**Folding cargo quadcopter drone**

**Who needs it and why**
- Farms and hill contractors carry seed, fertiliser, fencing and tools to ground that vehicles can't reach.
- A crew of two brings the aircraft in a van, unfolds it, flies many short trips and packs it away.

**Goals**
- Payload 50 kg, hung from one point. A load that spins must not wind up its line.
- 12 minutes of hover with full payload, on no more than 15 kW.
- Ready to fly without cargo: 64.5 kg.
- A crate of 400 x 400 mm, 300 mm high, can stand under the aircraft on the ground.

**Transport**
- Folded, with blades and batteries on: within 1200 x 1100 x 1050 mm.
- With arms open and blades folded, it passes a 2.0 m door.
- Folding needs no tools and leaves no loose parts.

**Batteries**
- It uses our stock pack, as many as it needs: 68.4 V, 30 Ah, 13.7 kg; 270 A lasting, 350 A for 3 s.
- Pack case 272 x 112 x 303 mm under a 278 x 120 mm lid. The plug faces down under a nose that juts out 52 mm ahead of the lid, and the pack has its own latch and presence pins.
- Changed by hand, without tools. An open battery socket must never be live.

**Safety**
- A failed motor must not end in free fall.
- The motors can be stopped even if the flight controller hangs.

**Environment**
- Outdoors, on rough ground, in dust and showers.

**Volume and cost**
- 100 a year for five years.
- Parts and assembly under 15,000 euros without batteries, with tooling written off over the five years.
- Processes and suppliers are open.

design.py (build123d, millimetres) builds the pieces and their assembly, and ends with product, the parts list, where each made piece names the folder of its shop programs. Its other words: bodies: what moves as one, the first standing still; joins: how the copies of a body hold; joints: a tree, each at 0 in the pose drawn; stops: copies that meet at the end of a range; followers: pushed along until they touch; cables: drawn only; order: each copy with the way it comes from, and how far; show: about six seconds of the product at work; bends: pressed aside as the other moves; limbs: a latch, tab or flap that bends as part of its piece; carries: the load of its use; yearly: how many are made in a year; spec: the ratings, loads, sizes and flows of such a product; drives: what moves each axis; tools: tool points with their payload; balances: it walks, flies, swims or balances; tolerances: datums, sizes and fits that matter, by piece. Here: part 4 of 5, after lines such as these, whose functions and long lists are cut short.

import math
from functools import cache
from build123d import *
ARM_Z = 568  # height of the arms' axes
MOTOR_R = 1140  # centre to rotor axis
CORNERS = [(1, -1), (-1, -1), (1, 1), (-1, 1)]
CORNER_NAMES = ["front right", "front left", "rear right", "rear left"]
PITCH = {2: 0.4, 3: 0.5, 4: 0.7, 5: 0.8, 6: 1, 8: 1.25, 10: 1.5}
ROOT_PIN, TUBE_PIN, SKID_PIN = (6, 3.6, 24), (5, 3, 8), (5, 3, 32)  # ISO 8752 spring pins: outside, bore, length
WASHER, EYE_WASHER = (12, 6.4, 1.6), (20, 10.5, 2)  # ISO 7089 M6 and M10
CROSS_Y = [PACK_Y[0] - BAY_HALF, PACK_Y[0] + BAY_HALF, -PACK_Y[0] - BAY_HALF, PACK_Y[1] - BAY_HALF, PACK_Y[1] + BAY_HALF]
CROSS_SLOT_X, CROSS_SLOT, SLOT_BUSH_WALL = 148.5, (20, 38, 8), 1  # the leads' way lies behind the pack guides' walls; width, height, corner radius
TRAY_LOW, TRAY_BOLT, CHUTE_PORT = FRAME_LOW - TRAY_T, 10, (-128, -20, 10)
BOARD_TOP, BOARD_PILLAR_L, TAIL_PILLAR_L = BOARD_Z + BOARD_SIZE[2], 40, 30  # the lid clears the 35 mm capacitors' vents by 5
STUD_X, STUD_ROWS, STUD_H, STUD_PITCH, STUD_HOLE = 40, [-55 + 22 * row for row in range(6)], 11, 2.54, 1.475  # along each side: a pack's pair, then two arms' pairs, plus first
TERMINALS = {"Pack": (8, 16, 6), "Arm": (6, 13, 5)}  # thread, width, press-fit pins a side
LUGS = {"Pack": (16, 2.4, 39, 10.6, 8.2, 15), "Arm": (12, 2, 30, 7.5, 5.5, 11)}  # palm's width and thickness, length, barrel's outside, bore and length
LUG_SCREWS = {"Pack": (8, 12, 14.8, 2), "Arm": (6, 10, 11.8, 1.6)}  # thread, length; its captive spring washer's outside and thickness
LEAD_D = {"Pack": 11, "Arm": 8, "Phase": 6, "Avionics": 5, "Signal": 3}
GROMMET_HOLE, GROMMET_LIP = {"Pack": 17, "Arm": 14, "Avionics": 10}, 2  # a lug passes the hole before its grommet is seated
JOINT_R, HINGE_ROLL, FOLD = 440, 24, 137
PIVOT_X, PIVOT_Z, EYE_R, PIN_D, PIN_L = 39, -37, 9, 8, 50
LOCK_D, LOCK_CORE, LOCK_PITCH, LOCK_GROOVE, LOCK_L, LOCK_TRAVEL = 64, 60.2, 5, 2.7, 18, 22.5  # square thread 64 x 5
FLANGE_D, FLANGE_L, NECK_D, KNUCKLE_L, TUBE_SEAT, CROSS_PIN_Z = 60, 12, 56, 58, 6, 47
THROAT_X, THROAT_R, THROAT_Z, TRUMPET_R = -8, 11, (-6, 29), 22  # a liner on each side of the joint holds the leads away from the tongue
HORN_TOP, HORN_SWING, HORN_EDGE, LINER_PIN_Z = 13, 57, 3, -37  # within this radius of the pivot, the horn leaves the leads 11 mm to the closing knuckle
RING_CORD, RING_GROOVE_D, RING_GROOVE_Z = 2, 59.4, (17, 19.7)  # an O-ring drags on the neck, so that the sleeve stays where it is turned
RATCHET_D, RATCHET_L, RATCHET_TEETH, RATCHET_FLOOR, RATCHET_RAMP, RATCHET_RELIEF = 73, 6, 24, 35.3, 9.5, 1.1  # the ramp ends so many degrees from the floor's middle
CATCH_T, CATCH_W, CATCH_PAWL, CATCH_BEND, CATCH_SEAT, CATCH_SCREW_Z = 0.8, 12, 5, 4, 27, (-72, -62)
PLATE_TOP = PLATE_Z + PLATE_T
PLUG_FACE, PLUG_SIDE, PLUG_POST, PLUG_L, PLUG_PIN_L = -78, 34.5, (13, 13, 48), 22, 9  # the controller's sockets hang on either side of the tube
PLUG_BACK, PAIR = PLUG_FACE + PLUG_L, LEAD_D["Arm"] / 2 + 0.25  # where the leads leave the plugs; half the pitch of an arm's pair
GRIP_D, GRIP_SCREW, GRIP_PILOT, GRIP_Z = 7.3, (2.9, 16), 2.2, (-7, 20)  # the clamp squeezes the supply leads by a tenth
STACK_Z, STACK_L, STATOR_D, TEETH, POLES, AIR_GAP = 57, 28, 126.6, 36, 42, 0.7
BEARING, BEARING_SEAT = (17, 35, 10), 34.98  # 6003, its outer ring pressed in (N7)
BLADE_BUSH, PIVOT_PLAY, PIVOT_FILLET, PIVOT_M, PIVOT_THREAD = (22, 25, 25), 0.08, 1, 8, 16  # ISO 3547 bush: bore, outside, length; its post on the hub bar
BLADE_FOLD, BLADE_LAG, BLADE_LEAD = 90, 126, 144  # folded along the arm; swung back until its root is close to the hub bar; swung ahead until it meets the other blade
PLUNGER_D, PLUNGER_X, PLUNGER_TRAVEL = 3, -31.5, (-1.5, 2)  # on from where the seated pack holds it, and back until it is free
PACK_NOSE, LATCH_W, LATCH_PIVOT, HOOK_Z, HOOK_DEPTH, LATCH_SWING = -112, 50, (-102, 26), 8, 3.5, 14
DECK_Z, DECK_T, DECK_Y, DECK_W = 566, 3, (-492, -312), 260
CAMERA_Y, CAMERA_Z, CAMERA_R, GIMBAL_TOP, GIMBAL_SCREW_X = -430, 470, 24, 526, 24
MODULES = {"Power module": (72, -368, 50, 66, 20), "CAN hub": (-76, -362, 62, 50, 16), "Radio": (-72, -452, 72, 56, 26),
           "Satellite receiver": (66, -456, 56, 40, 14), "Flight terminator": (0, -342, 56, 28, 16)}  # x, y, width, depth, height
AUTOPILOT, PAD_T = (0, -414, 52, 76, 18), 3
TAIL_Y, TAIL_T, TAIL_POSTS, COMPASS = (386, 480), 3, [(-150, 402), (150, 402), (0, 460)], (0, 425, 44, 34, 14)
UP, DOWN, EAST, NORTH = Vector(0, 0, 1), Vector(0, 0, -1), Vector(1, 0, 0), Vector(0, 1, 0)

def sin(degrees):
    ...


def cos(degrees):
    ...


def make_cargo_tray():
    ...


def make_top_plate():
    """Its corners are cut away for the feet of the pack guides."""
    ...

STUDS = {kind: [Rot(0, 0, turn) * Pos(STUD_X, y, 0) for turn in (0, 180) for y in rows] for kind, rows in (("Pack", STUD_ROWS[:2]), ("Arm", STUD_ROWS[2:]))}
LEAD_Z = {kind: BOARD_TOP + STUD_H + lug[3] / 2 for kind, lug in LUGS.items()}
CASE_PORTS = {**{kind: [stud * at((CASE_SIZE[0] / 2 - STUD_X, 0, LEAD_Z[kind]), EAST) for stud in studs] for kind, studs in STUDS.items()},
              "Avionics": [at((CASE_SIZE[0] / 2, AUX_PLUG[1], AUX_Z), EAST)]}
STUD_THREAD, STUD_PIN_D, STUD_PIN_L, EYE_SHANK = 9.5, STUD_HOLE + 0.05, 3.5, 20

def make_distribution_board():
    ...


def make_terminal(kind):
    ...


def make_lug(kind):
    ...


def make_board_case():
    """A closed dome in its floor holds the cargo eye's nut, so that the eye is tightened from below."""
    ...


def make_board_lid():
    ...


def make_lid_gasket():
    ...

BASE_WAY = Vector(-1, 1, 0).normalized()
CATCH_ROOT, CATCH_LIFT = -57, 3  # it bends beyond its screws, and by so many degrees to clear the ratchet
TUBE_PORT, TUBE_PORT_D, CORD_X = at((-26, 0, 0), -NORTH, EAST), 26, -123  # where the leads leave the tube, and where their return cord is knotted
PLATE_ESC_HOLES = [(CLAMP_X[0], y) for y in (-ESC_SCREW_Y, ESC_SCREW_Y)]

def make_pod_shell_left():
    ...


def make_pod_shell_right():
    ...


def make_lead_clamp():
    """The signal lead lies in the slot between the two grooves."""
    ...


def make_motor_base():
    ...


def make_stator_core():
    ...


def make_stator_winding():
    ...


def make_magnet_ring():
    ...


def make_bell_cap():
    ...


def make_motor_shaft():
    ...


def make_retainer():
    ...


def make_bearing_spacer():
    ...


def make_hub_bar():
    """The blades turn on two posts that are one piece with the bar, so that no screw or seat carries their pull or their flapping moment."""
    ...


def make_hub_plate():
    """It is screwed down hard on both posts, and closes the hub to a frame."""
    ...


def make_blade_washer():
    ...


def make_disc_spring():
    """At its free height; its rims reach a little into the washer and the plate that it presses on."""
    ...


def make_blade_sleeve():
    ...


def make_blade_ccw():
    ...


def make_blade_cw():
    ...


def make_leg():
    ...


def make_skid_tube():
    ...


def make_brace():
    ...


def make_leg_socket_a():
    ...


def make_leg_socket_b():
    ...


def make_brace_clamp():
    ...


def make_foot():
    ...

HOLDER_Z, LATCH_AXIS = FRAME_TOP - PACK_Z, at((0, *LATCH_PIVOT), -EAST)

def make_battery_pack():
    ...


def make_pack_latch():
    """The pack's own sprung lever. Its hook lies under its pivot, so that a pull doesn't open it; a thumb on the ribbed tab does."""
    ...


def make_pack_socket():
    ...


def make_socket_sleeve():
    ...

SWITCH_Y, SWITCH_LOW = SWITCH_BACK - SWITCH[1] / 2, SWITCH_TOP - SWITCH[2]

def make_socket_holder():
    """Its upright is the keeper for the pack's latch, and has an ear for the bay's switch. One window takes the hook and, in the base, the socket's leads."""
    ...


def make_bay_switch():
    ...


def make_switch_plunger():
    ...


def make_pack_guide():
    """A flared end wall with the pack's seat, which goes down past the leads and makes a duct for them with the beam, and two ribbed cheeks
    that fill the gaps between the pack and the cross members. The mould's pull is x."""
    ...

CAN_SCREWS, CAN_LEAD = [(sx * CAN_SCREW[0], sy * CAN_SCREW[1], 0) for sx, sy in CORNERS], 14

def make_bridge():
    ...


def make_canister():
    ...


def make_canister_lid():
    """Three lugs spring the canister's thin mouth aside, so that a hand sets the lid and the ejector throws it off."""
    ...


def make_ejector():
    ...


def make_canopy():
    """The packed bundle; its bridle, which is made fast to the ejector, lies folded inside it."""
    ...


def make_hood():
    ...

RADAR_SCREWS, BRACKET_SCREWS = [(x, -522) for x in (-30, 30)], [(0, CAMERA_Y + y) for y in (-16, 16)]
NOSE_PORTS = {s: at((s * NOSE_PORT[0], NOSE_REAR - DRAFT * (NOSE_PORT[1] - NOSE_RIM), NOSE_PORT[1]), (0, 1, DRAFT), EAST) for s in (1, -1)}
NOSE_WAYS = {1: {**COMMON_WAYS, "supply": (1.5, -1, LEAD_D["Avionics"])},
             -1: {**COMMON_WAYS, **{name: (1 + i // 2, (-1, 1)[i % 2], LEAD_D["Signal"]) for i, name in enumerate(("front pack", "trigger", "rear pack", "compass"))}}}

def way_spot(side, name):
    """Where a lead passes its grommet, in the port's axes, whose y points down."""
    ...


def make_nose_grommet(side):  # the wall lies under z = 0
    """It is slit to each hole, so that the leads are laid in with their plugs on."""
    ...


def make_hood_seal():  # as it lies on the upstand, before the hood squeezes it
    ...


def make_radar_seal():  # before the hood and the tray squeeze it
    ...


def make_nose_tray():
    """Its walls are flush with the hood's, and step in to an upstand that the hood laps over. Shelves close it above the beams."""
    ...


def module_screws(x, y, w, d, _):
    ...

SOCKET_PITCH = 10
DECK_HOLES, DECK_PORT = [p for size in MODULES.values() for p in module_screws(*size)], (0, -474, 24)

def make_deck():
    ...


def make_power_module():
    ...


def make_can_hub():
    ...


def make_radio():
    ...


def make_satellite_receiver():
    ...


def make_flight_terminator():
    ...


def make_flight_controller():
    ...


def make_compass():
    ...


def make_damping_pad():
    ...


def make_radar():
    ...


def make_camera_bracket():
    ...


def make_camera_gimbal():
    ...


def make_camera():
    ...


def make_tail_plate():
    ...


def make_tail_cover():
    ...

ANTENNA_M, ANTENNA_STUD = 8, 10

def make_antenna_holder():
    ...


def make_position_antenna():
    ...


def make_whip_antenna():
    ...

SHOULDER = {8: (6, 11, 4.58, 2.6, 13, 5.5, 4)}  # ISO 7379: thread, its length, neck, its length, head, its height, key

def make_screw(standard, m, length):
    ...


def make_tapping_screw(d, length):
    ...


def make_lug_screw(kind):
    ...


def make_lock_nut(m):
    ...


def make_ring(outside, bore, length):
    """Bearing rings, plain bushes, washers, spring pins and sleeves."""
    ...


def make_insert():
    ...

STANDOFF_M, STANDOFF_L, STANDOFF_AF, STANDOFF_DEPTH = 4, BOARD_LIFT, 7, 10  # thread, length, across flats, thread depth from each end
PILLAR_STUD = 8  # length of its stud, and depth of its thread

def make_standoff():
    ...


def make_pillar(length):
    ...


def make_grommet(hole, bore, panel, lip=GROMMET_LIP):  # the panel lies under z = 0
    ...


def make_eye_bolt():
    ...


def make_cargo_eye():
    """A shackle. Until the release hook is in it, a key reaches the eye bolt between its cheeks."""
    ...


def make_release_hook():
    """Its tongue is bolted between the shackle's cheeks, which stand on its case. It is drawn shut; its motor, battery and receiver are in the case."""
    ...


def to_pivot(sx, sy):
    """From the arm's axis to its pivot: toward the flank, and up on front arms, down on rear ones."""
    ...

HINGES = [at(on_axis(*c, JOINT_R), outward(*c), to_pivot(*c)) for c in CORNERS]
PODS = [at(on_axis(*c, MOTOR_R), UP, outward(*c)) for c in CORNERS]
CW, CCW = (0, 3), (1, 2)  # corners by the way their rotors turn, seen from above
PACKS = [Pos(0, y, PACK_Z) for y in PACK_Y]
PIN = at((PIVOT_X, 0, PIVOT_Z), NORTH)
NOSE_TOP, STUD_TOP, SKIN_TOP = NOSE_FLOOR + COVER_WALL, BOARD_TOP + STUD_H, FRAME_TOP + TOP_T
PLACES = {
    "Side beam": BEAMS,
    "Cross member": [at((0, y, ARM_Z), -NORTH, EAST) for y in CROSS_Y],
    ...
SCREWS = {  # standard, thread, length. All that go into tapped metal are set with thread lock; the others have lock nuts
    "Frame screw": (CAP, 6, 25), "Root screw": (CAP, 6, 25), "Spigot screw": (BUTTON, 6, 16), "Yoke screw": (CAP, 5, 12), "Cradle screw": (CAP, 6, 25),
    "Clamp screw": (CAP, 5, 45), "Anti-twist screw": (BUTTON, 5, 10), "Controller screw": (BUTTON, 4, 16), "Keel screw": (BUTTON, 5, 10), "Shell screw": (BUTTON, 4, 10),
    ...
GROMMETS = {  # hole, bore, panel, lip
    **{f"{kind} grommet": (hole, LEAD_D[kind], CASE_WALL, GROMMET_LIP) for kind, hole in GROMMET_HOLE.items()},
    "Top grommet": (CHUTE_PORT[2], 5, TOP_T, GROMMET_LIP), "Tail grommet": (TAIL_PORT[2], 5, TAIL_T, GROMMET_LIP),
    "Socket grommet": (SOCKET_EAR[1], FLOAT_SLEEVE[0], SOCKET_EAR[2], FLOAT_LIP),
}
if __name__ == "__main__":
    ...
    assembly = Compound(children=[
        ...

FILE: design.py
        *[place * make_screw(*SCREWS["Keeper screw"]) for place in PLACES["Keeper screw"]],  # Keeper screw
        *[place * make_lead_clamp() for place in PLACES["Lead clamp"]],  # Lead clamp
        *[place * make_tapping_screw(*GRIP_SCREW) for place in PLACES["Lead clamp screw"]],  # Lead clamp screw
        *[place * make_pod_shell_left() for place in PLACES["Pod shell left"]],  # Pod shell left
        *[place * make_pod_shell_right() for place in PLACES["Pod shell right"]],  # Pod shell right
        *[place * make_screw(*SCREWS["Keel screw"]) for place in PLACES["Keel screw"]],  # Keel screw
        *[place * make_screw(*SCREWS["Shell screw"]) for place in PLACES["Shell screw"]],  # Shell screw
        *[place * make_motor_base() for place in PLACES["Motor base"]],  # Motor base
        *[place * make_screw(*SCREWS["Motor screw"]) for place in PLACES["Motor screw"]],  # Motor screw
        *[place * make_stator_core() for place in PLACES["Stator core"]],  # Stator core
        *[place * make_stator_winding() for place in PLACES["Stator winding"]],  # Stator winding
        *[place * make_ring(BEARING[1], 22.8, BEARING[2]) for place in PLACES["Bearing outer ring"]],  # Bearing outer ring
        *[place * make_ring(22.8, BEARING[0], BEARING[2]) for place in PLACES["Bearing inner ring"]],  # Bearing inner ring
        *[place * make_bearing_spacer() for place in PLACES["Bearing spacer"]],  # Bearing spacer
        *[place * make_motor_shaft() for place in PLACES["Motor shaft"]],  # Motor shaft
        *[place * make_retainer() for place in PLACES["Retainer"]],  # Retainer
        *[place * make_screw(*SCREWS["Retainer screw, thread lock"]) for place in PLACES["Retainer screw, thread lock"]],  # Retainer screw, thread lock
        *[place * make_magnet_ring() for place in PLACES["Magnet ring"]],  # Magnet ring
        *[place * make_bell_cap() for place in PLACES["Bell cap"]],  # Bell cap
        *[place * make_screw(*SCREWS["Bell screw"]) for place in PLACES["Bell screw"]],  # Bell screw
        *[place * make_hub_bar() for place in PLACES["Hub bar"]],  # Hub bar
        *[place * make_screw(*SCREWS["Hub screw"]) for place in PLACES["Hub screw"]],  # Hub screw
        *[place * make_blade_cw() for place in PLACES["Propeller blade CW"]],  # Propeller blade CW
        *[place * make_blade_ccw() for place in PLACES["Propeller blade CCW"]],  # Propeller blade CCW
        *[place * make_blade_sleeve() for place in PLACES["Blade sleeve"]],  # Blade sleeve
        *[place * make_ring(BLADE_BUSH[1], BLADE_BUSH[0], BLADE_BUSH[2]) for place in PLACES["Blade bush"]],  # Blade bush
        *[place * make_blade_washer() for place in PLACES["Blade washer"]],  # Blade washer
        *[place * make_hub_plate() for place in PLACES["Hub plate"]],  # Hub plate
        *[place * make_disc_spring() for place in PLACES["Disc spring"]],  # Disc spring
        *[place * make_screw(*SCREWS["Hub plate screw"]) for place in PLACES["Hub plate screw"]],  # Hub plate screw
        *[place * make_leg() for place in PLACES["Leg"]],  # Leg
        *[place * make_skid_tube() for place in PLACES["Skid tube"]],  # Skid tube
        *[place * make_ring(*SKID_PIN) for place in PLACES["Skid pin"]],  # Skid pin
        *[place * make_foot() for place in PLACES["Foot"]],  # Foot
        *[place * make_leg_socket_a() for place in PLACES["Leg socket A"]],  # Leg socket A
        *[place * make_leg_socket_b() for place in PLACES["Leg socket B"]],  # Leg socket B
        *[place * make_screw(*SCREWS["Leg bolt"]) for place in PLACES["Leg bolt"]],  # Leg bolt
        *[place * make_lock_nut(5) for place in PLACES["Leg nut"]],  # Leg nut
        *[place * make_screw(*SCREWS["Leg screw"]) for place in PLACES["Leg screw"]],  # Leg screw
        *[place * make_brace() for place in PLACES["Brace"]],  # Brace
        *[place * make_brace_clamp() for place in PLACES["Brace clamp"]],  # Brace clamp
        *[place * make_screw(*SCREWS["Pinch screw"]) for place in PLACES["Pinch screw"]],  # Pinch screw
        *[place * make_lock_nut(4) for place in PLACES["Pinch nut"]],  # Pinch nut
        *[place * make_screw(*SCREWS["Brace bolt"]) for place in PLACES["Brace bolt"]],  # Brace bolt
        *[place * make_lock_nut(4) for place in PLACES["Brace nut"]],  # Brace nut
        *[place * make_cargo_tray() for place in PLACES["Cargo tray"]],  # Cargo tray
        *[place * make_screw(*SCREWS["Tray screw"]) for place in PLACES["Tray screw"]],  # Tray screw
        *[place * make_screw(*SCREWS["Tray bolt"]) for place in PLACES["Tray bolt"]],  # Tray bolt
        *[place * make_eye_bolt() for place in PLACES["Eye bolt"]],  # Eye bolt
        *[place * make_cargo_eye() for place in PLACES["Cargo eye"]],  # Cargo eye
        *[place * make_release_hook() for place in PLACES["Release hook"]],  # Release hook
        *[place * make_screw(*SCREWS["Release bolt"]) for place in PLACES["Release bolt"]],  # Release bolt
        *[place * make_lock_nut(6) for place in PLACES["Release nut"]],  # Release nut
        *[place * make_ring(*EYE_WASHER) for place in PLACES["Eye washer"]],  # Eye washer
        *[place * make_lock_nut(TRAY_BOLT) for place in PLACES["Eye nut"]],  # Eye nut
        *[place * make_standoff() for place in PLACES["Standoff"]],  # Standoff
        *[place * make_screw(*SCREWS["Standoff screw"]) for place in PLACES["Standoff screw"]],  # Standoff screw
        *[place * make_distribution_board() for place in PLACES["Distribution board"]],  # Distribution board
        *[place * make_terminal("Pack") for place in PLACES["Pack terminal"]],  # Pack terminal
        *[place * make_lug("Pack") for place in PLACES["Pack lug"]],  # Pack lug
        *[place * make_lug_screw("Pack") for place in PLACES["Pack lug screw"]],  # Pack lug screw
        *[place * make_grommet(*GROMMETS["Pack grommet"]) for place in PLACES["Pack grommet"]],  # Pack grommet
        *[place * make_terminal("Arm") for place in PLACES["Arm terminal"]],  # Arm terminal
        *[place * make_lug("Arm") for place in PLACES["Arm lug"]],  # Arm lug
        *[place * make_lug_screw("Arm") for place in PLACES["Arm lug screw"]],  # Arm lug screw
        *[place * make_grommet(*GROMMETS["Arm grommet"]) for place in PLACES["Arm grommet"]],  # Arm grommet
        *[place * make_grommet(*GROMMETS["Avionics grommet"]) for place in PLACES["Avionics grommet"]],  # Avionics grommet
        *[place * make_board_case() for place in PLACES["Board case"]],  # Board case
        *[place * make_pillar(BOARD_PILLAR_L) for place in PLACES["Board pillar"]],  # Board pillar
        *[place * make_board_lid() for place in PLACES["Board lid"]],  # Board lid
        *[place * make_lid_gasket() for place in PLACES["Lid gasket"]],  # Lid gasket
        *[place * make_screw(*SCREWS["Board screw"]) for place in PLACES["Board screw"]],  # Board screw
        *[place * make_top_plate() for place in PLACES["Top plate"]],  # Top plate
        *[place * make_screw(*SCREWS["Top screw"]) for place in PLACES["Top screw"]],  # Top screw
        *[place * make_grommet(*GROMMETS["Top grommet"]) for place in PLACES["Top grommet"]],  # Top grommet
        *[place * make_pack_guide() for place in PLACES["Pack guide"]],  # Pack guide
        *[place * make_screw(*SCREWS["Guide screw, thread lock"]) for place in PLACES["Guide screw, thread lock"]],  # Guide screw, thread lock
        *[place * make_socket_holder() for place in PLACES["Socket holder"]],  # Socket holder
        *[place * make_bay_switch() for place in PLACES["Bay switch"]],  # Bay switch
        *[place * make_switch_plunger() for place in PLACES["Switch plunger"]],  # Switch plunger
        *[place * make_screw(*SCREWS["Switch screw, thread lock"]) for place in PLACES["Switch screw, thread lock"]],  # Switch screw, thread lock
        *[place * make_screw(*SCREWS["Holder screw, thread lock"]) for place in PLACES["Holder screw, thread lock"]],  # Holder screw, thread lock
        *[place * make_pack_socket() for place in PLACES["Pack socket"]],  # Pack socket
        *[place * make_grommet(*GROMMETS["Socket grommet"]) for place in PLACES["Socket grommet"]],  # Socket grommet
        *[place * make_socket_sleeve() for place in PLACES["Socket sleeve"]],  # Socket sleeve
        *[place * make_screw(*SCREWS["Socket screw"]) for place in PLACES["Socket screw"]],  # Socket screw
        *[place * make_battery_pack() for place in PLACES["Battery pack"]],  # Battery pack
        *[place * make_pack_latch() for place in PLACES["Pack latch"]],  # Pack latch
        *[place * make_bridge() for place in PLACES["Bridge"]],  # Bridge
        *[place * make_screw(*SCREWS["Bridge screw, thread lock"]) for place in PLACES["Bridge screw, thread lock"]],  # Bridge screw, thread lock
        *[place * make_canister() for place in PLACES["Canister"]],  # Canister
        *[place * make_screw(*SCREWS["Canister screw, thread lock"]) for place in PLACES["Canister screw, thread lock"]],  # Canister screw, thread lock
        *[place * make_ejector() for place in PLACES["Parachute ejector"]],  # Parachute ejector
        *[place * make_canopy() for place in PLACES["Parachute canopy"]],  # Parachute canopy
        *[place * make_canister_lid() for place in PLACES["Canister lid"]],  # Canister lid
        *[place * make_nose_tray() for place in PLACES["Nose tray"]],  # Nose tray
        *[place * make_insert() for place in PLACES["Nose insert"]],  # Nose insert
        *[place * make_hood_seal() for place in PLACES["Hood seal"]],  # Hood seal
        *[place * make_nose_grommet(1) for place in PLACES["Nose grommet right"]],  # Nose grommet right
        *[place * make_nose_grommet(-1) for place in PLACES["Nose grommet left"]],  # Nose grommet left
        *[place * make_screw(*SCREWS["Nose screw, thread lock"]) for place in PLACES["Nose screw, thread lock"]],  # Nose screw, thread lock
        *[place * make_insert() for place in PLACES["Deck insert"]],  # Deck insert
        *[place * make_deck() for place in PLACES["Deck"]],  # Deck
        *[place * make_screw(*SCREWS["Deck screw"]) for place in PLACES["Deck screw"]],  # Deck screw
        *[place * make_power_module() for place in PLACES["Power module"]],  # Power module
        *[place * make_can_hub() for place in PLACES["CAN hub"]],  # CAN hub
        *[place * make_radio() for place in PLACES["Radio"]],  # Radio
        *[place * make_satellite_receiver() for place in PLACES["Satellite receiver"]],  # Satellite receiver
        *[place * make_flight_terminator() for place in PLACES["Flight terminator"]],  # Flight terminator
        *[place * make_screw(*SCREWS["Module screw"]) for place in PLACES["Module screw"]],  # Module screw
        *[place * make_damping_pad() for place in PLACES["Damping pad"]],  # Damping pad
        *[place * make_flight_controller() for place in PLACES["Flight controller"]],  # Flight controller
        *[place * make_radar() for place in PLACES["Radar"]],  # Radar
        *[place * make_radar_seal() for place in PLACES["Radar seal"]],  # Radar seal
        *[place * make_screw(*SCREWS["Radar screw"]) for place in PLACES["Radar screw"]],  # Radar screw
        *[place * make_camera_bracket() for place in PLACES["Camera bracket"]],  # Camera bracket
        *[place * make_insert() for place in PLACES["Bracket insert"]],  # Bracket insert
        *[place * make_screw(*SCREWS["Bracket screw"]) for place in PLACES["Bracket screw"]],  # Bracket screw
        *[place * make_camera_gimbal() for place in PLACES["Camera gimbal"]],  # Camera gimbal
        *[place * make_camera() for place in PLACES["Camera"]],  # Camera
        *[place * make_hood() for place in PLACES["Hood"]],  # Hood
        *[place * make_insert() for place in PLACES["Cover insert"]],  # Cover insert
        *[place * make_pillar(TAIL_PILLAR_L) for place in PLACES["Tail pillar"]],  # Tail pillar
        *[place * make_screw(*SCREWS["Cover screw"]) for place in PLACES["Cover screw"]],  # Cover screw
        *[place * make_tail_plate() for place in PLACES["Tail plate"]],  # Tail plate
        *[place * make_screw(*SCREWS["Tail screw, thread lock"]) for place in PLACES["Tail screw, thread lock"]],  # Tail screw, thread lock
        *[place * make_grommet(*GROMMETS["Tail grommet"]) for place in PLACES["Tail grommet"]],  # Tail grommet
        *[place * make_compass() for place in PLACES["Compass"]],  # Compass
        *[place * make_tail_cover() for place in PLACES["Tail cover"]],  # Tail cover
        *[place * make_antenna_holder() for place in PLACES["Antenna holder"]],  # Antenna holder
        *[place * make_screw(*SCREWS["Antenna screw"]) for place in PLACES["Antenna screw"]],  # Antenna screw
        *[place * make_position_antenna() for place in PLACES["Position antenna"]],  # Position antenna
        *[place * make_whip_antenna() for place in PLACES["Whip antenna"]],  # Whip antenna
    ])


# ---- The product
def copy(name, k=0):
    return f"{name}-{k + 1}"


def copies(name, k=0, of=1):
    """The k-th of so many equal shares of a piece's copies."""
    count = len(PLACES[name]) // of
    return [copy(name, k * count + i) for i in range(count)]


def at_corner(k, *names):
    return [c for name in names for c in copies(name, k, len(CORNERS))]


def handed(name, k, hands=("CW", "CCW")):
    """The copies of a piece with two hands at corner k."""
    return copies(f"{name} {hands[k in CCW]}", (CW if k in CW else CCW).index(k), 2)


def sided(name, k):
    """The copy of a right or left piece at corner k."""
    return copy(f"{name} {CORNER_NAMES[k].split()[1]}", k // 2)


def point(place, x=0, y=0, z=0):
    return [round(v, 4) for v in (place * Pos(x, y, z)).position]


def way(place, x=0, y=0, z=1):
    return [round(v, 6) for v in ((place * Pos(x, y, z)).position - place.position).normalized()]


def place_of(name):
    piece, _, number = name.rpartition("-")
    return PLACES[piece][int(number) - 1]


def put(names, travel, toward=(0, 0, 1)):
    """Steps for copies that come from a direction in their own axes; those that come the same way share a step."""
    steps = {}
    for name in names:
        steps.setdefault(tuple(way(place_of(name), *toward)), []).append(name)
    return [{"put": group, "from": list(direction), "travel": travel} for direction, group in steps.items()]


def screwed(names):
    return put(names, SCREWS[names[0].rpartition("-")[0]][2] + 4)


def first(name):
    return [{"put": [name]}]


def unit(name, steps, direction, travel):
    return [{"group": name, "steps": steps}, {"put": ["@" + name], "from": list(direction), "travel": travel}]


BELOW = (0, 0, -1)


def frame_steps():
    """The first beam gets its root blocks while the ladder is open; the second beam's are screwed on with a driver that fits between the beams."""
    steps = first(copy("Side beam")) + put(copies("Cross member"), 40, (-1, 0, 0)) + put(copies("Slot bush"), 20)
    for side in (0, 1):
        root = {name: at_corner(side, name) + at_corner(side + 2, name) for name in ("Root pin", "Root block", "Root screw")}
        steps += put([copy("Side beam", side)], 40) * side + screwed(copies("Frame screw", side, 2))
        steps += put([copy("Antenna holder", side)], 20, (1, 0, 0)) + screwed(copies("Antenna screw", side, 2))
        steps += put(root["Root pin"], 30, BELOW) + put(root["Root block"], 40, tuple(-BASE_WAY))
        steps += [{"put": step["put"], "path": [[34 * v for v in step["from"]], [0, 0, 120]]} if side else step for step in screwed(root["Root screw"])]
    steps += put(copies("Hinge root"), 70) + screwed(copies("Spigot screw")) + put(copies("Root liner"), 50) + put(copies("Liner pin"), 15)
    steps += put(copies("Hinge yoke"), 30, (1, 0, 0)) + screwed(copies("Yoke screw"))
    tray = first(copy("Cargo tray")) + put([copy("Eye bolt"), copy("Cargo eye")], 30) + put(copies("Eye washer"), 30) + put(copies("Eye nut"), 30)
    tray += put(copies("Standoff"), 30) + screwed(copies("Standoff screw")) + put(copies("Board case"), 30)
    tray += put(copies("Release hook"), 30) + screwed(copies("Release bolt")) + put(copies("Release nut"), 15)  # once the eye is tight
    tray += unit("board", first(copy("Distribution board")) + put(copies("Pack terminal") + copies("Arm terminal"), 10), UP, 50) + put(copies("Board pillar"), 50)
    return steps + unit("cargo tray", tray, BELOW, 75) + screwed(copies("Tray screw")) + screwed(copies("Tray bolt"))


def wiring_steps():
    """With the arms on, the leads are screwed to the board; then its case and the middle bay are closed."""
    steps = []
    for kind in STUDS:
        steps += put(copies(f"{kind} lug"), 40) + put(copies(f"{kind} lug screw"), 16)
    steps += [step for kind in CASE_PORTS for step in put(copies(f"{kind} grommet"), 10)]
    steps += unit("board lid", first(copy("Board lid")) + put(copies("Lid gasket"), 15, BELOW), UP, 20) + screwed(copies("Board screw"))
    return steps + put(copies("Top plate"), 20) + screwed(copies("Top screw")) + put(copies("Top grommet"), 10)


def gear_steps():
    skids = []
    for side in (0, 1):
        ends = (side, side + 2)
        steps = first(copy("Skid tube", side))
        for k in ends:
            steps += put(at_corner(k, "Leg"), 70, (1, 0, 0)) + put(at_corner(k, "Skid pin"), 40)
            steps += [{"put": at_corner(k, "Foot"), "along": copy("Leg", k)}] + put(at_corner(k, "Brace clamp"), 230)
            steps += put(handed("Leg socket", k, ("B", "A")), 50) + screwed(at_corner(k, "Leg bolt")) + put(at_corner(k, "Leg nut"), 15)
        skids.append(steps)
    steps = skids[0] + put(copies("Brace"), 50, (-1, 0, 0))
    steps += [{"put": ["@left skid"], "from": [-1, 0, 0], "travel": 50}]
    for screw, nut in (("Brace bolt", "Brace nut"), ("Pinch screw", "Pinch nut")):
        steps += screwed(copies(screw)) + put(copies(nut), 15)
    return [{"group": "left skid", "steps": skids[1]}] + unit("landing gear", steps, BELOW, 60) + screwed(copies("Leg screw"))


def arm_steps(k):
    """One arm is pinned to its yoke and locked; then its pod and motor are built up on it."""
    def own(*names):
        return at_corner(k, *names)

    tube = first(*own("Hinge knuckle")) + put(own("Hinge bush"), 12) + put(own("Lead liner"), 70) + put([sided("Arm tube", k)], 70, (1, 0, 0)) + put(own("Tube pin"), 15)
    steps = [{"group": CORNER_NAMES[k] + " arm", "steps": tube}, {"put": [f"@{CORNER_NAMES[k]} arm"], "path": [[(HORN_TOP + 2) * v for v in way(HINGES[k])], [90 * v for v in way(HINGES[k], 1, 0, 0)]]}]
    steps += put(own("Hinge pin"), 70) + put(own("Hinge washer"), 15) + put(own("Hinge nut"), 15)
    steps += [{"group": CORNER_NAMES[k] + " lock", "steps": first(*own("Lock sleeve")) + put(own("Sleeve ring"), 45, BELOW)},
              {"put": [f"@{CORNER_NAMES[k]} lock"], "lead": LOCK_PITCH, "at": point(HINGES[k]), "path": [[travel * v for v in way(HINGES[k])] for travel in (LOCK_TRAVEL, 800)]}]
    steps += put(own("Sleeve catch"), 20, (-1, 0, 0)) + screwed(own("Catch screw"))
    steps += put(own("Pod clamp"), 180) + put(own("Tube grommet"), 15)
    steps += unit(CORNER_NAMES[k] + " pod plate", first(*own("Pod plate")) + put(own("Phase bush"), 12, BELOW), UP, 30) + screwed(own("Clamp screw")) + screwed(own("Anti-twist screw"))
    motor = first(*own("Motor base"))
    lower, upper = zip(own("Bearing outer ring"), own("Bearing inner ring"))
    motor += put(lower, 30, BELOW) + put(own("Bearing spacer"), 40) + put(upper, 30)
    # Shims in the air gap hold the magnet ring until the cap carries it
    motor += put(own("Stator core", "Stator winding", "Magnet ring"), 60) + put(own("Motor shaft"), 60) + put(own("Retainer"), 20, BELOW) + screwed(own("Retainer screw, thread lock"))
    motor += put(own("Bell cap"), 30) + screwed(own("Bell screw")) + put(own("Hub bar"), 30) + screwed(own("Hub screw"))
    steps += unit(CORNER_NAMES[k] + " motor", motor, UP, 40) + screwed(own("Motor screw")) + put(own("Speed controller"), 90) + screwed(own("Controller screw"))
    for plugs, side in ((own("Phase plug"), 1), (own("Supply plug"), -1)):
        steps.append({"put": plugs, "path": [[(PLUG_PIN_L + 3) * v for v in way(PODS[k], 1, 0, 0)], [50 * v for v in way(PODS[k], 0, side, 0)]]})
    steps += put(own("Phase keeper"), 30, (0, 1, 0)) + put(own("Supply keeper"), 30, (0, -1, 0)) + screwed(own("Keeper screw")) + put(own("Lead clamp"), 50, BELOW) + put(own("Lead clamp screw"), 20)
    steps += put(own("Pod shell left"), 90, (0, 1, 0)) + put(own("Pod shell right"), 90, (0, -1, 0)) + screwed(own("Keel screw")) + screwed(own("Shell screw"))
    return steps + [{"put": own("Blade strap"), "in_place": "wound"}]


def propeller_steps(k):
    washers = at_corner(k, "Blade washer")
    steps = put(washers[:2], 30)
    for piece, sleeve, bush in zip(handed("Propeller blade", k), at_corner(k, "Blade sleeve"), at_corner(k, "Blade bush")):
        steps += unit(piece.lower() + " with its bush", first(piece) + put([sleeve], 30) + put([bush], 30), UP, 40)
    steps += put(washers[2:], 20) + put(at_corner(k, "Disc spring"), 10)
    return steps + put(at_corner(k, "Hub plate"), 20) + screwed(at_corner(k, "Hub plate screw"))


def equipment_steps():
    steps = put(copies("Cradle right") + copies("Cradle left"), 30, (1, 0, 0)) + put(copies("Cradle sleeve"), 29) + put(copies("Cradle washer"), 29)
    steps += screwed(copies("Cradle screw")) + put(copies("Cradle liner"), 30) + put(copies("Position antenna"), 20) + put(copies("Whip antenna"), 20)
    chute = first(copy("Bridge")) + put(copies("Canister"), 20) + put(copies("Parachute ejector"), 220) + screwed(copies("Canister screw, thread lock"))
    chute += put(copies("Parachute canopy"), 170) + put(copies("Canister lid"), 20)
    steps += unit("parachute", chute, UP, 60) + screwed(copies("Bridge screw, thread lock")) + put(copies("Pack guide"), 70) + screwed(copies("Guide screw, thread lock"))
    for i, holder in enumerate(copies("Socket holder")):
        switch = put([copy("Bay switch", i), copy("Switch plunger", i)], 15, (0, -1, 0)) + screwed(copies("Switch screw, thread lock", i, 2))
        steps += unit(holder.lower() + " with its switch", first(holder) + switch, UP, 20)
    steps += screwed(copies("Holder screw, thread lock"))
    for i, socket in enumerate(copies("Pack socket")):
        steps += unit(socket.lower() + " on its rubbers", first(socket) + put(copies("Socket grommet", i, 2), 30) + put(copies("Socket sleeve", i, 2), 30), UP, 50)
    steps += screwed(copies("Socket screw"))
    steps += unit("nose tray", first(copy("Nose tray")) + put(copies("Nose insert") + copies("Deck insert"), 15), -NORTH, 130) + screwed(copies("Nose screw, thread lock"))
    bracket = first(copy("Camera bracket")) + put(copies("Bracket insert"), 15)
    steps += unit("camera bracket", bracket, BELOW, 20) + screwed(copies("Bracket screw")[:2]) + put([copy("Camera gimbal"), copy("Camera")], 30, BELOW) + screwed(copies("Bracket screw")[2:])
    deck = first(copy("Deck")) + put([copy(name) for name in MODULES], 20) + screwed(copies("Module screw")[:len(DECK_HOLES)]) + put(copies("Damping pad"), 20) + put(copies("Flight controller"), 30)
    steps += unit("avionics deck", deck, UP, 70) + screwed(copies("Deck screw")) + put([copy("Nose grommet right"), copy("Nose grommet left")], 10, BELOW)
    steps += unit("radar", first(copy("Radar")) + put(copies("Radar seal"), 90), UP, 30) + screwed(copies("Radar screw")) + [{"put": copies("Hood seal"), "in_place": "wound"}]
    steps += unit("hood", first(copy("Hood")) + put(copies("Cover insert")[:4], 15), UP, 110)
    steps += put(copies("Tail plate"), 20) + screwed(copies("Tail screw, thread lock")) + put(copies("Tail grommet"), 10) + put(copies("Compass"), 20) + screwed(copies("Module screw")[len(DECK_HOLES):])
    steps += unit("tail cover", first(copy("Tail cover")) + put(copies("Cover insert")[4:], 15) + put(copies("Tail pillar"), 15), UP, 40)
    return steps + put(copies("Cover screw"), 100)


ARM_PIECES = ["Hinge knuckle", "Hinge bush", "Lead liner", "Tube pin", "Tube grommet", "Blade strap", "Pod clamp", "Pod plate", "Phase bush", "Clamp screw", "Anti-twist screw", "Speed controller",
              "Controller screw", "Phase plug", "Supply plug", "Phase keeper", "Supply keeper", "Keeper screw", "Lead clamp", "Lead clamp screw",
              "Pod shell left", "Pod shell right", "Keel screw", "Shell screw", "Motor base", "Motor screw", "Stator core", "Stator winding", "Bearing outer ring"]
ROTOR_PIECES = ["Bearing inner ring", "Bearing spacer", "Motor shaft", "Retainer", "Retainer screw, thread lock", "Magnet ring", "Bell cap", "Bell screw", "Hub bar", "Hub screw", "Blade washer",
                "Hub plate", "Disc spring", "Hub plate screw"]
PRESSED = [("Hinge bush", "Hinge knuckle"), ("Tube pin", "Hinge knuckle"), ("Bearing outer ring", "Motor base"), ("Root pin", "Root block"), ("Liner pin", "Hinge root"),
           ("Phase bush", "Pod plate"), ("Phase plug", "Speed controller"), ("Supply plug", "Speed controller")]
GROMMET_SEATS = {**{f"{kind} grommet": "Board case" for kind in GROMMET_HOLE}, "Top grommet": "Top plate", "Tail grommet": "Tail plate", "Nose grommet right": "Nose tray", "Nose grommet left": "Nose tray"}
PACK_LIFT = 320
RATED_NM, PEAK_NM, TOP_RPM = 17, 35, 2600

bodies, joints, limbs, joins, stops, drives = {"frame": [copy("Side beam")], "camera": [copy("Camera")], "cargo eye": [copy(name) for name in ("Cargo eye", "Release hook", "Release bolt", "Release nut")]}, [], [], [], [], []
blades_folded, catches_up, sleeves_off, arms_folded, rotors_spun = {}, {}, {}, {}, {}
for k, corner in enumerate(CORNER_NAMES):
    arm, rotor, sleeve = corner + " arm", corner + " rotor", corner + " sleeve"
    tube, blades = sided("Arm tube", k), handed("Propeller blade", k)
    folded = {f"{corner} blade {i + 1}": side * BLADE_FOLD for i, side in enumerate((1, -1))}
    released = {corner + " catch": CATCH_LIFT}
    unlocked = {sleeve: 360 * LOCK_TRAVEL / LOCK_PITCH}
    limbs.append({"name": corner + " catch", "of": copy("Sleeve catch", k), "box": [[-RATCHET_D, -CATCH_W, CATCH_ROOT], [0, CATCH_W, 0]],
                  "at": point(HINGES[k], -CATCH_SEAT - CATCH_T / 2, 0, CATCH_ROOT), "axis": way(HINGES[k], 0, -1, 0), "range": [0, CATCH_LIFT]})
    bodies.update({arm: [tube, *at_corner(k, *ARM_PIECES)], sleeve: at_corner(k, "Lock sleeve", "Sleeve ring"), rotor: at_corner(k, *ROTOR_PIECES)})
    joints += [
        {"name": arm, "type": "hinge", "on": "frame", "moves": arm, "at": point(HINGES[k] * PIN), "axis": way(HINGES[k] * PIN), "range": [0, FOLD],
         "after": {**released, **unlocked, **folded}, "holds_by": at_corner(k, "Lock sleeve", "Hinge root")},  # the sleeve holds it open; folded, the cradle's liner does
        {"name": sleeve, "type": "screw", "on": arm, "moves": sleeve, "at": point(HINGES[k]), "axis": way(HINGES[k]), "pitch": LOCK_PITCH, "range": [0, unlocked[sleeve]], "comes_out": True,
         "after": released, "holds_by": at_corner(k, "Sleeve catch", "Lock sleeve")},  # it runs off its thread and stays on the arm
        {"name": rotor, "type": "hinge", "on": arm, "moves": rotor, "at": point(PODS[k], z=STACK_Z), "axis": [0, 0, 1 if k in CCW else -1]}]
    for name, piece, liner, bush, washer in zip(folded, blades, at_corner(k, "Blade sleeve"), at_corner(k, "Blade bush"), at_corner(k, "Blade washer")):
        bodies[name] = [piece, liner, bush]
        joints.append({"name": name, "type": "hinge", "on": rotor, "moves": name, "at": point(place_of(piece)), "axis": [0, 0, 1], "holds_by": [washer, piece],
                       "range": [-BLADE_LEAD, BLADE_LAG] if k in CW else [-BLADE_LAG, BLADE_LEAD]})
        joins += [[liner, piece, "glue"], [bush, liner, "press"]]
    stops += [{"joint": arm, "at": 0, "between": at_corner(k, "Hinge knuckle", "Hinge root")}, {"joint": arm, "at": FOLD, "between": [tube, copy("Cradle liner", k)]}]
    drives.append({"joint": rotor, "by": at_corner(k, "Stator core", "Magnet ring"), "rated": RATED_NM, "peak": PEAK_NM, "speed": 6 * TOP_RPM, "brake": False})
    joins += [[tube, copy("Hinge knuckle", k), "glue"], [copy("Blade strap", k), tube, "tie"], [copy("Stator core", k), copy("Motor base", k), "glue"],
              [copy("Skid pin", k), copy("Leg", k), "press"], [copy("Brace clamp", k), copy("Leg", k), "clamp"], [copy("Cradle liner", k), sided("Cradle", k), "glue"],
              [copy("Foot", k), copy("Leg", k), "press"]]  # the rubber is stretched on
    joins += [[c, copy(host, k), "press"] for name, host in PRESSED for c in at_corner(k, name)]
    joins += [[c, tube, "clamp"] for c in at_corner(k, "Pod clamp")]
    blades_folded.update(folded)
    catches_up.update(released)
    sleeves_off.update(unlocked)
    arms_folded[arm], rotors_spun[rotor] = FOLD, 1440
joints.append({"name": "camera tilt", "type": "hinge", "on": "frame", "moves": "camera", "at": [0, CAMERA_Y, CAMERA_Z], "axis": [1, 0, 0], "range": [-15, 90]})
drives.append({"joint": "camera tilt", "by": [copy("Camera gimbal"), copy("Camera")], "rated": 0.03, "peak": 0.08, "speed": 90, "brake": False})
joints.append({"name": "cargo swivel", "type": "hinge", "on": "frame", "moves": "cargo eye", "at": [0, 0, TRAY_LOW], "axis": [0, 0, 1], "holds_by": "load"})
followers = []
for i, (end, place) in enumerate(zip(("front", "rear"), PACKS)):
    pack, latch, switch = end + " pack", end + " pack latch", end + " bay switch"
    bodies.update({pack: [copy("Battery pack", i)], latch: [copy("Pack latch", i)], switch: [copy("Switch plunger", i)]})
    joints += [
        {"name": pack, "type": "slide", "on": "frame", "moves": pack, "at": point(place), "axis": [0, 0, 1], "range": [0, PACK_LIFT], "comes_out": True,
         "after": {latch: LATCH_SWING}, "holds_by": "hand"},  # it is lifted by its handle; at home its latch holds it down
        {"name": latch, "type": "hinge", "on": pack, "moves": latch, "at": point(place * LATCH_AXIS), "axis": way(place * LATCH_AXIS), "range": [0, LATCH_SWING],
         "holds_by": [copy("Pack latch", i), copy("Battery pack", i)]},  # its spring is inside the pack
        {"name": switch, "type": "slide", "on": "frame", "moves": switch, "at": point(place, PLUNGER_X, SWITCH_Y), "axis": [0, 0, 1], "range": list(PLUNGER_TRAVEL)}]
    followers.append({"joint": switch, "between": [copy("Switch plunger", i), copy("Battery pack", i)], "toward": 1})
    stops.append({"joint": pack, "at": 0, "between": [copy("Battery pack", i), copy("Pack guide", 2 * i)]})
joins += [[c, copy("Distribution board"), "press"] for kind in STUDS for c in copies(f"{kind} terminal")] + [[copy("Lid gasket"), copy("Board lid"), "glue"]]
joins += [[c, copy(seat), "press"] for name, seat in GROMMET_SEATS.items() for c in copies(name)]
joins += [[c, copy("Pack socket", i), "press"] for i in range(len(PACKS)) for c in copies("Socket grommet", i, len(PACKS))]
joins += [[c, copy("Cross member", i // 2), "glue"] for i, c in enumerate(copies("Slot bush"))]
# The inserts are knurled and set with heat
joins += [[c, copy("Nose tray"), "press"] for c in copies("Deck insert") + copies("Nose insert")]
joins += [[c, copy("Camera bracket"), "press"] for c in copies("Bracket insert")] + [[c, copy("Hood" if i < 4 else "Tail cover"), "press"] for i, c in enumerate(copies("Cover insert"))]
joins += [[copy("Canister lid"), copy("Canister"), "snap"], [copy("Hood seal"), copy("Nose tray"), "glue"], [copy("Radar seal"), copy("Radar"), "glue"]]
joins += [[copy("Damping pad"), copy(name), "glue"] for name in ("Deck", "Flight controller")] + [[copy("Board case"), copy("Cargo tray"), "glue"]]  # by double-sided foam tape


def made(material, finish, *names):
    return {name: {"folder": name.lower().replace(" ", "_"), "material": material, "finish": finish} for name in names}


def bought(name, material, finish, grams, threads=()):
    return {"bought": name, "material": material, "finish": finish, "grams": grams, **({"threads": list(threads)} if threads else {})}


def thread(d, start, end, male=False, pitch=None):
    return {"male": male, "d": d, "pitch": pitch or PITCH[d], "from": list(start), "to": list(end)}


def threads_up(d, spots, z, depth):
    return [thread(d, (x, y, z), (x, y, z + depth)) for x, y, *_ in spots]


def module(name, grams, size):
    return bought(name, "ABS case round a circuit board", "black plastic", grams, threads_up(3, module_screws(0, 0, *size[2:]), 0, 6))


def shoulder_screw(d, length, grams):
    m, end, _, neck = SHOULDER[d][:4]
    return bought(f"shoulder screw {d} x {length}, M{m}, ISO 7379, 12.9, with thread lock", "alloy steel 12.9", "blackened steel", grams, [thread(m, (0, 0, -neck), (0, 0, -end), True)])


def pillar(length, grams):
    return bought(f"male-female hexagon standoff M4 x {length} + {PILLAR_STUD}, 7 across flats, brass", "brass", "brass", grams,
                  [thread(STANDOFF_M, (0, 0, -1.5 * PITCH[STANDOFF_M]), (0, 0, -PILLAR_STUD), True), thread(STANDOFF_M, (0, 0, length), (0, 0, length - PILLAR_STUD))])


def terminal(kind, amps, grams):
    m, _, pins = TERMINALS[kind]
    return bought(f"press-fit power terminal M{m}, {pins * pins} pins, {amps} A", "brass, tinned", "tin", grams, [thread(m, (0, 0, STUD_H), (0, 0, STUD_H - STUD_THREAD))])


def lug_screw(kind, grams):
    m, length, _, washer = LUG_SCREWS[kind]
    return bought(f"button screw M{m} x {length} with captive spring washer, 10.9", "alloy steel, zinc-plated", "zinc steel", grams, [thread(m, (0, 0, washer - length), (0, 0, 0), True)])


def grommet(hole, bore, panel, lip):
    grams = round(0.0009 * (2 * lip * (hole + 3) ** 2 + panel * hole ** 2 - (2 * lip + panel) * bore ** 2), 1)
    return {**bought(f"rubber grommet for a {hole} mm hole, {hole} x {bore}, {panel} mm panel", "rubber EPDM", "black rubber", grams), "flexible": True}


BLACK, NYLON, GREY = "black anodised", "#202022 plastic", "#b4b4b6 plastic"
MOTOR = "frameless outrunner motor 127 x 28, 36 slots, 42 poles, 45 KV, 68 V, 17 N m, sensorless"
GIMBAL = "FPV camera in a tilt gimbal with servo and encoder, 12 V 4 W"
TUBE = "carbon fibre tube 50 x 46 x 744, drilled to order"
PACK = "lithium-polymer battery pack 18S 68.4 V 30 Ah, 270 A, 350 A for 3 s, with protection board, presence pins, thermistor and sprung latch"
MICROSWITCH = "sealed long-stroke microswitch 20 x 10 x 6.4, IP67, 3.5 mm travel, gold contacts 0.1 A 30 V, with potted lead"
EYE = "swivel shackle M10 x 20, 400 kg, alloy steel, zinc-plated"
BUSH_STRIP = "mild steel strip with sintered bronze and PTFE lining"
pieces = {
    **made("aluminium 6061-T6", BLACK, "Side beam", "Cross member", "Cargo tray", "Pod plate", "Pod clamp", "Motor base", "Bell cap", "Leg", "Skid tube", "Brace", "Leg socket A", "Leg socket B", "Antenna holder"),
    **made("aluminium 7075-T6", BLACK, "Root block", "Hinge root", "Hinge yoke", "Hinge knuckle", "Lock sleeve", "Hub bar", "Hub plate", "Blade sleeve"),
    **made("aluminium 5052-H32", BLACK, "Bridge", "Top plate", "Socket holder", "Tail plate"),
    **made("aluminium 3003-H14", "#262626 paint", "Canister"),
    **made("stainless steel 420", "stainless steel", "Motor shaft"),
    **made("stainless steel 303", "stainless steel", "Bearing spacer"),
    **made("stainless steel 304", "stainless steel", "Retainer"),
    "Sleeve catch": {"folder": "sleeve_catch", "material": "stainless spring steel 301", "finish": "blackened steel", "flexible": True},
    **made("PA12", NYLON, "Cradle right", "Cradle left", "Brace clamp", "Lead liner", "Root liner", "Canister lid", "Nose tray", "Camera bracket", "Board case", "Board lid"),
    **made("PA12", NYLON, "Phase keeper", "Supply keeper", "Lead clamp", "Slot bush"),
    **made("PA6-GF30", NYLON, "Pack guide"),
    **made("ASA", GREY, "Hood", "Tail cover"),
    **made("ASA", NYLON, "Pod shell left", "Pod shell right"),
    **made("acetal (POM)", NYLON, "Blade washer"),
    **made("phenolic laminate", NYLON, "Deck"),
    **made("rubber EPDM", "black rubber", "Foot", "Cradle liner"),
    **made("foam", "black rubber", "Damping pad", "Lid gasket", "Radar seal"),
    **made("FR4", "green", "Distribution board"),
    **{name: {"bought": f"{standard} M{m}x{length}", "finish": "zinc steel" if name == "Bell screw" else "blackened steel"} for name, (standard, m, length) in SCREWS.items()},
    **{name + " nut": {"bought": f"ISO10511 M{m}"} for name, m in (("Hinge", 6), ("Leg", 5), ("Pinch", 4), ("Brace", 4), ("Release", 6), ("Eye", TRAY_BOLT))},
    **{name + " insert": {"bought": "INSERT M4x8"} for name in ("Nose", "Deck", "Bracket", "Cover")},
    **{name + " washer": {"bought": "ISO7089 M6"} for name in ("Hinge", "Cradle")},
    "Eye washer": {"bought": f"ISO7089 M{TRAY_BOLT}"},
    "Lead clamp screw": {"bought": f"TAPPING {GRIP_SCREW[0]}x{GRIP_SCREW[1]}"},
    "Sleeve ring": {"bought": f"ORING {NECK_D}x{RING_CORD}"},

    "Bearing outer ring": {"bought": "BEARING 6003"},  # sealed; its balls and seals are left out
    "Bearing inner ring": {"bought": "BEARING 6003"},
    "Hinge pin": shoulder_screw(PIN_D, PIN_L, 27),
    "Hinge bush": bought("flanged composite bush 8 x 10 x 7.5, flange 15", BUSH_STRIP, "tin-plated steel", 2.3),
    "Blade bush": bought("wrapped composite bush 22 x 25 x 25", BUSH_STRIP, "tin-plated steel", 20.8),
    "Cradle sleeve": bought("compression limiter M6, 8 x 6.4 x 10", "stainless steel", "stainless steel", 1.4),
    **{name: grommet(*sizes) for name, sizes in GROMMETS.items()},
    "Socket sleeve": bought("flanged grommet sleeve M4, 6 x 4.2 x 11, flange 12", "stainless steel", "stainless steel", 2),
    "Tube grommet": {**bought("rubber grommet for a 26 mm hole, 26 x 20, 2 mm panel", "rubber EPDM", "black rubber", 2), "flexible": True},
    **{f"Nose grommet {side}": {**bought(f"split rubber grommet for a 40 x 22 slot, {len(NOSE_WAYS[s])} leads, 2.5 mm panel", "rubber EPDM", "black rubber", 6), "flexible": True}
       for side, s in (("right", 1), ("left", -1))},
    "Hood seal": {**bought("self-adhesive closed-cell EPDM foam strip 6 x 4, 1100 long", "foam", "black rubber", 5), "flexible": True},
    "Disc spring": {**bought("bearing preload disc spring 34.6 x 22.4 x 0.5, 118 N", "stainless spring steel", "stainless steel", 2.2), "flexible": True},
    "Blade strap": bought("hook-and-loop strap 20 x 700", "fabric", "black fabric", 11),
    "Phase plug": bought("bullet plug 5 mm, 160 A for 3 s, for 10 mm2, insulated", "gold-plated copper in a PA6 sleeve", NYLON, 4),
    "Phase bush": bought("flanged cable bush for a 16 mm hole, 16 x 14 x 7.5", "PA6", NYLON, 0.7),
    "Supply plug": bought("keyed two-pole plug 160 A with signal pins, for 16 mm2", "PA6 with gold-plated copper contacts", NYLON, 16),
    "Pack terminal": terminal("Pack", 350, 21),
    "Arm terminal": terminal("Arm", 250, 14),
    "Pack lug": bought("bare ring terminal 35 mm2, M8", "copper, tinned", "tin", 11.1),
    "Arm lug": bought("bare ring terminal 16 mm2, M6", "copper, tinned", "tin", 4.9),
    "Pack lug screw": lug_screw("Pack", 9.7),
    "Arm lug screw": lug_screw("Arm", 4.5),
    "Root pin": bought("spring pin ISO 8752 6 x 24", "stainless spring steel", "stainless steel", 3.2),
    **{name: bought("spring pin ISO 8752 5 x 8", "stainless spring steel", "stainless steel", 0.75) for name in ("Tube pin", "Liner pin")},
    "Skid pin": bought("spring pin ISO 8752 5 x 32", "stainless spring steel", "stainless steel", 3),
    "Standoff": bought("hexagon standoff M4 x 20, female-female, 7 across flats, brass", "brass", "brass", 5.57,
                       [thread(STANDOFF_M, (0, 0, z), (0, 0, STANDOFF_DEPTH)) for z in (0, STANDOFF_L)]),
    "Board pillar": pillar(BOARD_PILLAR_L, 14.43),
    "Tail pillar": pillar(TAIL_PILLAR_L, 10.8),
    "Eye bolt": bought(EYE, "alloy steel", "zinc steel", 39, [thread(TRAY_BOLT, (0, 0, -EYE_SHANK), (0, 0, 0), True)]),
    "Cargo eye": bought(EYE, "alloy steel", "zinc steel", 80),
    "Release hook": bought("radio release hook 150 kg, opens under load, with own battery, receiver and two-button transmitter", "steel hook in an aluminium case", BLACK, 260),
    "Arm tube right": bought(TUBE + ", pin hole rolled right", "carbon fibre epoxy", "#505052 plastic", 345),
    "Arm tube left": bought(TUBE + ", pin hole rolled left", "carbon fibre epoxy", "#505052 plastic", 345),
    "Propeller blade CW": bought("folding propeller blade 56 x 20 inch, clockwise, balanced", "carbon-filled nylon", "#454547 plastic", 310),
    "Propeller blade CCW": bought("folding propeller blade 56 x 20 inch, anticlockwise, balanced", "carbon-filled nylon", "#454547 plastic", 310),
    "Stator core": bought(MOTOR, "laminated silicon steel", "steel", 960),
    "Stator winding": bought(MOTOR, "copper, varnished", "copper", 520),
    "Magnet ring": bought(MOTOR, "steel ring with neodymium magnets", "#333335 paint", 750),
    "Speed controller": bought("brushless speed controller 18S, 150 V switches, 200 A, current limit, PWM input, potted", "aluminium case", BLACK, 330, threads_up(4, PLATE_ESC_HOLES, PLATE_TOP, 10)),
    "Battery pack": bought(PACK, "PC-ABS case round cells", "#3e3e40 plastic", 13720),
    "Pack latch": bought(PACK, "aluminium", BLACK, 30),
    "Pack socket": bought("drained battery socket 350 A, two blade banks, two CAN and two presence pins", "PA6-GF30 with plated copper blades", NYLON, 110),
    "Bay switch": bought(MICROSWITCH, "PBT case", "black plastic", 2.4),
    "Switch plunger": bought(MICROSWITCH, "acetal (POM)", "black plastic", 0.1),
    "Parachute ejector": bought("parachute ejector with gas generator, bridle anchor and self-powered trigger", "aluminium", BLACK, 620, threads_up(6, CAN_SCREWS, 0, 14)),
    "Parachute canopy": bought("packed parachute canopy for 135 kg with aramid bridle", "nylon fabric", "orange fabric", 1750),
    "Flight controller": bought("flight controller with inertial sensors and barometer, 5 V 3 W", "ABS case round a circuit board", "black plastic", 90),
    "Power module": module("power module, 30 to 150 V in, 12 V 6 A and 5 V 4 A out, fused", 110, MODULES["Power module"]),
    "CAN hub": module("CAN hub, six isolated and terminated ports, 12 V 1 W", 45, MODULES["CAN hub"]),
    "Radio": module("radio link with fan, 12 V 12 W", 120, MODULES["Radio"]),
    "Satellite receiver": module("satellite positioning receiver, RTK, two antennas, CAN, 5 V 1.5 W", 45, MODULES["Satellite receiver"]),
    "Flight terminator": module("flight termination unit, four-channel PWM cut-off with trigger input, own receiver and backup supply, 5 V 0.5 W", 35, MODULES["Flight terminator"]),
    "Compass": module("CAN compass, 5 V 0.3 W", 25, COMPASS),
    "Radar": bought("obstacle radar 24 GHz, CAN, 12 V 3 W", "PBT case", "#262628 plastic", 190, threads_up(4, RADAR_SCREWS, NOSE_TOP, 10)),
    "Camera gimbal": bought(GIMBAL, "PC-ABS", "black plastic", 70),
    "Camera": bought(GIMBAL, "PC-ABS and glass", "black plastic", 55),
    "Position antenna": bought("helical satellite positioning antenna with M8 stud", "ASA radome", "black plastic", 35, [thread(8, (0, 0, -ANTENNA_STUD), (0, 0, 0), True)]),
    "Whip antenna": bought("2.4 GHz whip antenna with M8 stud", "TPE sheath", "black plastic", 20, [thread(8, (0, 0, -ANTENNA_STUD), (0, 0, 0), True)]),
}

# Supply and wiring
#     -> a pair of 35 mm2 leads, side by side so that their fields cancel -> distribution board (350 A terminals)
#     -> three plugs and 10 mm2 phase leads -> stator. Each controller holds its draw to 155 A for 3 s and 135 A after that; if a pack cuts out, the flight controller holds all four to 65 A to land
#   The board's surge diodes stand off 85 V and clamp at 137 V, under the 150 V of the controllers and the power module
#   68.4 V, fused at 3 A by a 10 x 38 DC fuse that breaks 20 kA: board -> power module, which gives 12 V 6 A (radio and its fan, camera and tilt servo, CAN hub, radar) and 5 V 4 A (flight controller, satellite receiver)
#   Interlock: a pack's protection board switches on only while its two presence pins are bridged, and each socket's pins are bridged by the switch of the other bay.
#     So the rail is live only while both sockets are covered by seated packs. A pack that gives over 10 A stays on, so that a switch cannot stop the motors in flight
#   Flight controller: four PWM channels -> flight terminator -> a screened PWM and telemetry lead of its own to each speed controller; CAN to the hub and to the satellite receiver
#   The parachute's trigger is wired to the terminator alone, which opens all four channels 0.3 s before the canopy is fired, whatever the flight controller does
#   CAN hub: a terminated line of its own to each pack, the compass and the radar
#   Coaxial: position antennas -> satellite receiver, which gives place and heading; whips -> radio
#   The release hook has its own battery and receiver, so that no lead crosses the swivel
#   The motors have no brake or encoder. They stop when they lose their pulses: by radio, or by the terminator, on its trigger or its own receiver; each pack's button switches it off.
#   The leads are tied and sleeved at slots and hinges, and the small ones end in latching plugs; ties and small plugs are left out
CORD_D = 3


def cable(d, finish, *stations):
    """Stations are (point, direction) on the frame, or (point, direction, body)."""
    return {"d": d, "finish": finish, "through": [[body[0] if body else "frame", list(p), list(Vector(direction).normalized())] for p, direction, *body in stations]}


def laid(d, *corners, body="frame"):
    """The stations of a lead that runs straight from corner to corner, and bends round each."""
    points = [Vector(p) for p in corners]
    ways = [(b - a).normalized() for a, b in zip(points, points[1:])]
    stations = [(points[0], ways[0])]
    for corner, before, after in zip(points[1:], ways, ways[1:]):
        reach = (3 * d + 0.5) * math.tan(math.radians(before.get_angle(after) / 2))
        stations += [(corner - before * reach, before), (corner + after * reach, after)]
    stations.append((points[-1], ways[-1]))
    return [(p, direction, body) for (p, direction), (last, _) in zip(stations, [(Vector(), None), *stations]) if (p - last).length > 1]


def lead(d, finish, *corners, body="frame"):
    return cable(d, finish, *laid(d, *corners, body=body))


def in_pod(k, *points):
    return [point(PODS[k], *p) for p in points]


def at_x(k, x, y):
    """Where a line along arm k, y to its left, has this x."""
    sx, sy = CORNERS[k]
    return x, sx * (y * math.sqrt(2) + sy * x)


RED, DARK, BLUE = "red rubber", "black rubber", "blue rubber"
PACK_D, ARM_D, PHASE_D, AUX_D, SIGNAL_D = LEAD_D.values()
JOINT_X, COIL_X, COIL_PITCH, COIL_QUARTERS, COIL_RADII = JOINT_R - MOTOR_R, JOINT_R - MOTOR_R + 75, 90, 21, (7, 16)
UNDER = -9  # the height of an arm's pair in the root block


def coiled(quarter, phase):
    """A point of the coil in the tube, from which a lead draws the 125 mm that the fold takes."""
    radius = COIL_RADII[0] + (COIL_RADII[1] - COIL_RADII[0]) * sin(90 * min(1, quarter / 3, (COIL_QUARTERS - quarter) / 3)) ** 2
    return Vector(COIL_X + COIL_PITCH * quarter / 4, radius * cos(phase + 90 * quarter), radius * sin(phase + 90 * quarter))


def through_arm(k, d, finish, before, phase, after):
    """From the frame through the hinge, coiled along the tube, and on to the supply plug. The corners after the coil are in pod axes."""
    arm, (_, y, z), aside = CORNER_NAMES[k] + " arm", coiled(0, phase) * (PAIR if d == ARM_D else COIL_RADII[0]) / COIL_RADII[0], to_pivot(*CORNERS[k]) * THROAT_X
    coil = [(point(PODS[k], *coiled(i, phase)), way(PODS[k], *(coiled(i + 0.1, phase) - coiled(i - 0.1, phase))), arm) for i in range(COIL_QUARTERS + 1)]
    throats = [Vector(p) + aside for p in in_pod(k, *[(JOINT_X + x, y, z) for x in (-12, -4, 4, THROAT_Z[1] + 2)])]
    return cable(d, finish, *laid(d, *before, *throats[:2]), *laid(d, *throats[2:], body=arm), *coil, *laid(d, *in_pod(k, *after), body=arm))


def lug_end(kind, i, beyond=0):
    return point(STUDS[kind][i], LUGS[kind][2] - LUGS[kind][0] / 2 + beyond, 0, LEAD_Z[kind])


def socket_of(size, side, index, out=0, z=None):
    """A socket in the rear (side 1) or front (side -1) of a module on the deck, or a point so far out from it."""
    x, y, _, d, h = size
    return x + SOCKET_PITCH * index, y + side * (d / 2 - 2 + out), z or DECK_Z + DECK_T + h / 2 + 1 + PAD_T * (size == AUTOPILOT)


def jumper(start, end, top):
    """A lead on the deck between two sockets (size, side, index), arched over the modules."""
    return lead(SIGNAL_D, DARK, socket_of(*start), socket_of(*start, 12), socket_of(*start, 12, top), socket_of(*end, 12, top), socket_of(*end, 12), socket_of(*end))


def through_port(side, name):
    """The corners behind and ahead of a lead's hole in its grommet. The outer ones reach further in, so that they turn across the deck side by side."""
    column = NOSE_WAYS[side][name][0]
    return [point(NOSE_PORTS[side], *way_spot(side, name), z) for z in (11, -14 - 5 * column * (column < 3))]


def to_nose(x, z, name, socket, high=0):
    """Forward along a lane beside the packs, up through the nose's grommet, and across to a socket at the back of a module."""
    behind, ahead = through_port(1 if x > 0 else -1, name)
    end = socket_of(*socket)
    over = [(x, CROSS_Y[0] - 27, behind[2] + 8)] * (x > 0 and name != "supply")  # over the front pack's leads
    return [(x, CROSS_Y[0] - 13, z), *over, behind, ahead, (end[0], ahead[1], end[2] + high), end]


POWER, HUB, RADIO, RECEIVER, TERMINATOR = MODULES.values()
SIGNAL_LANE, PACK_LANE, PACK_LEVELS, ARM_LEVEL, PORT_MIDDLE = CROSS_SLOT_X + 6, CROSS_SLOT_X - 3, (ARM_Z + 9.5, ARM_Z - 1.7), ARM_Z - 12, TUBE_PORT.position.X
cables = []
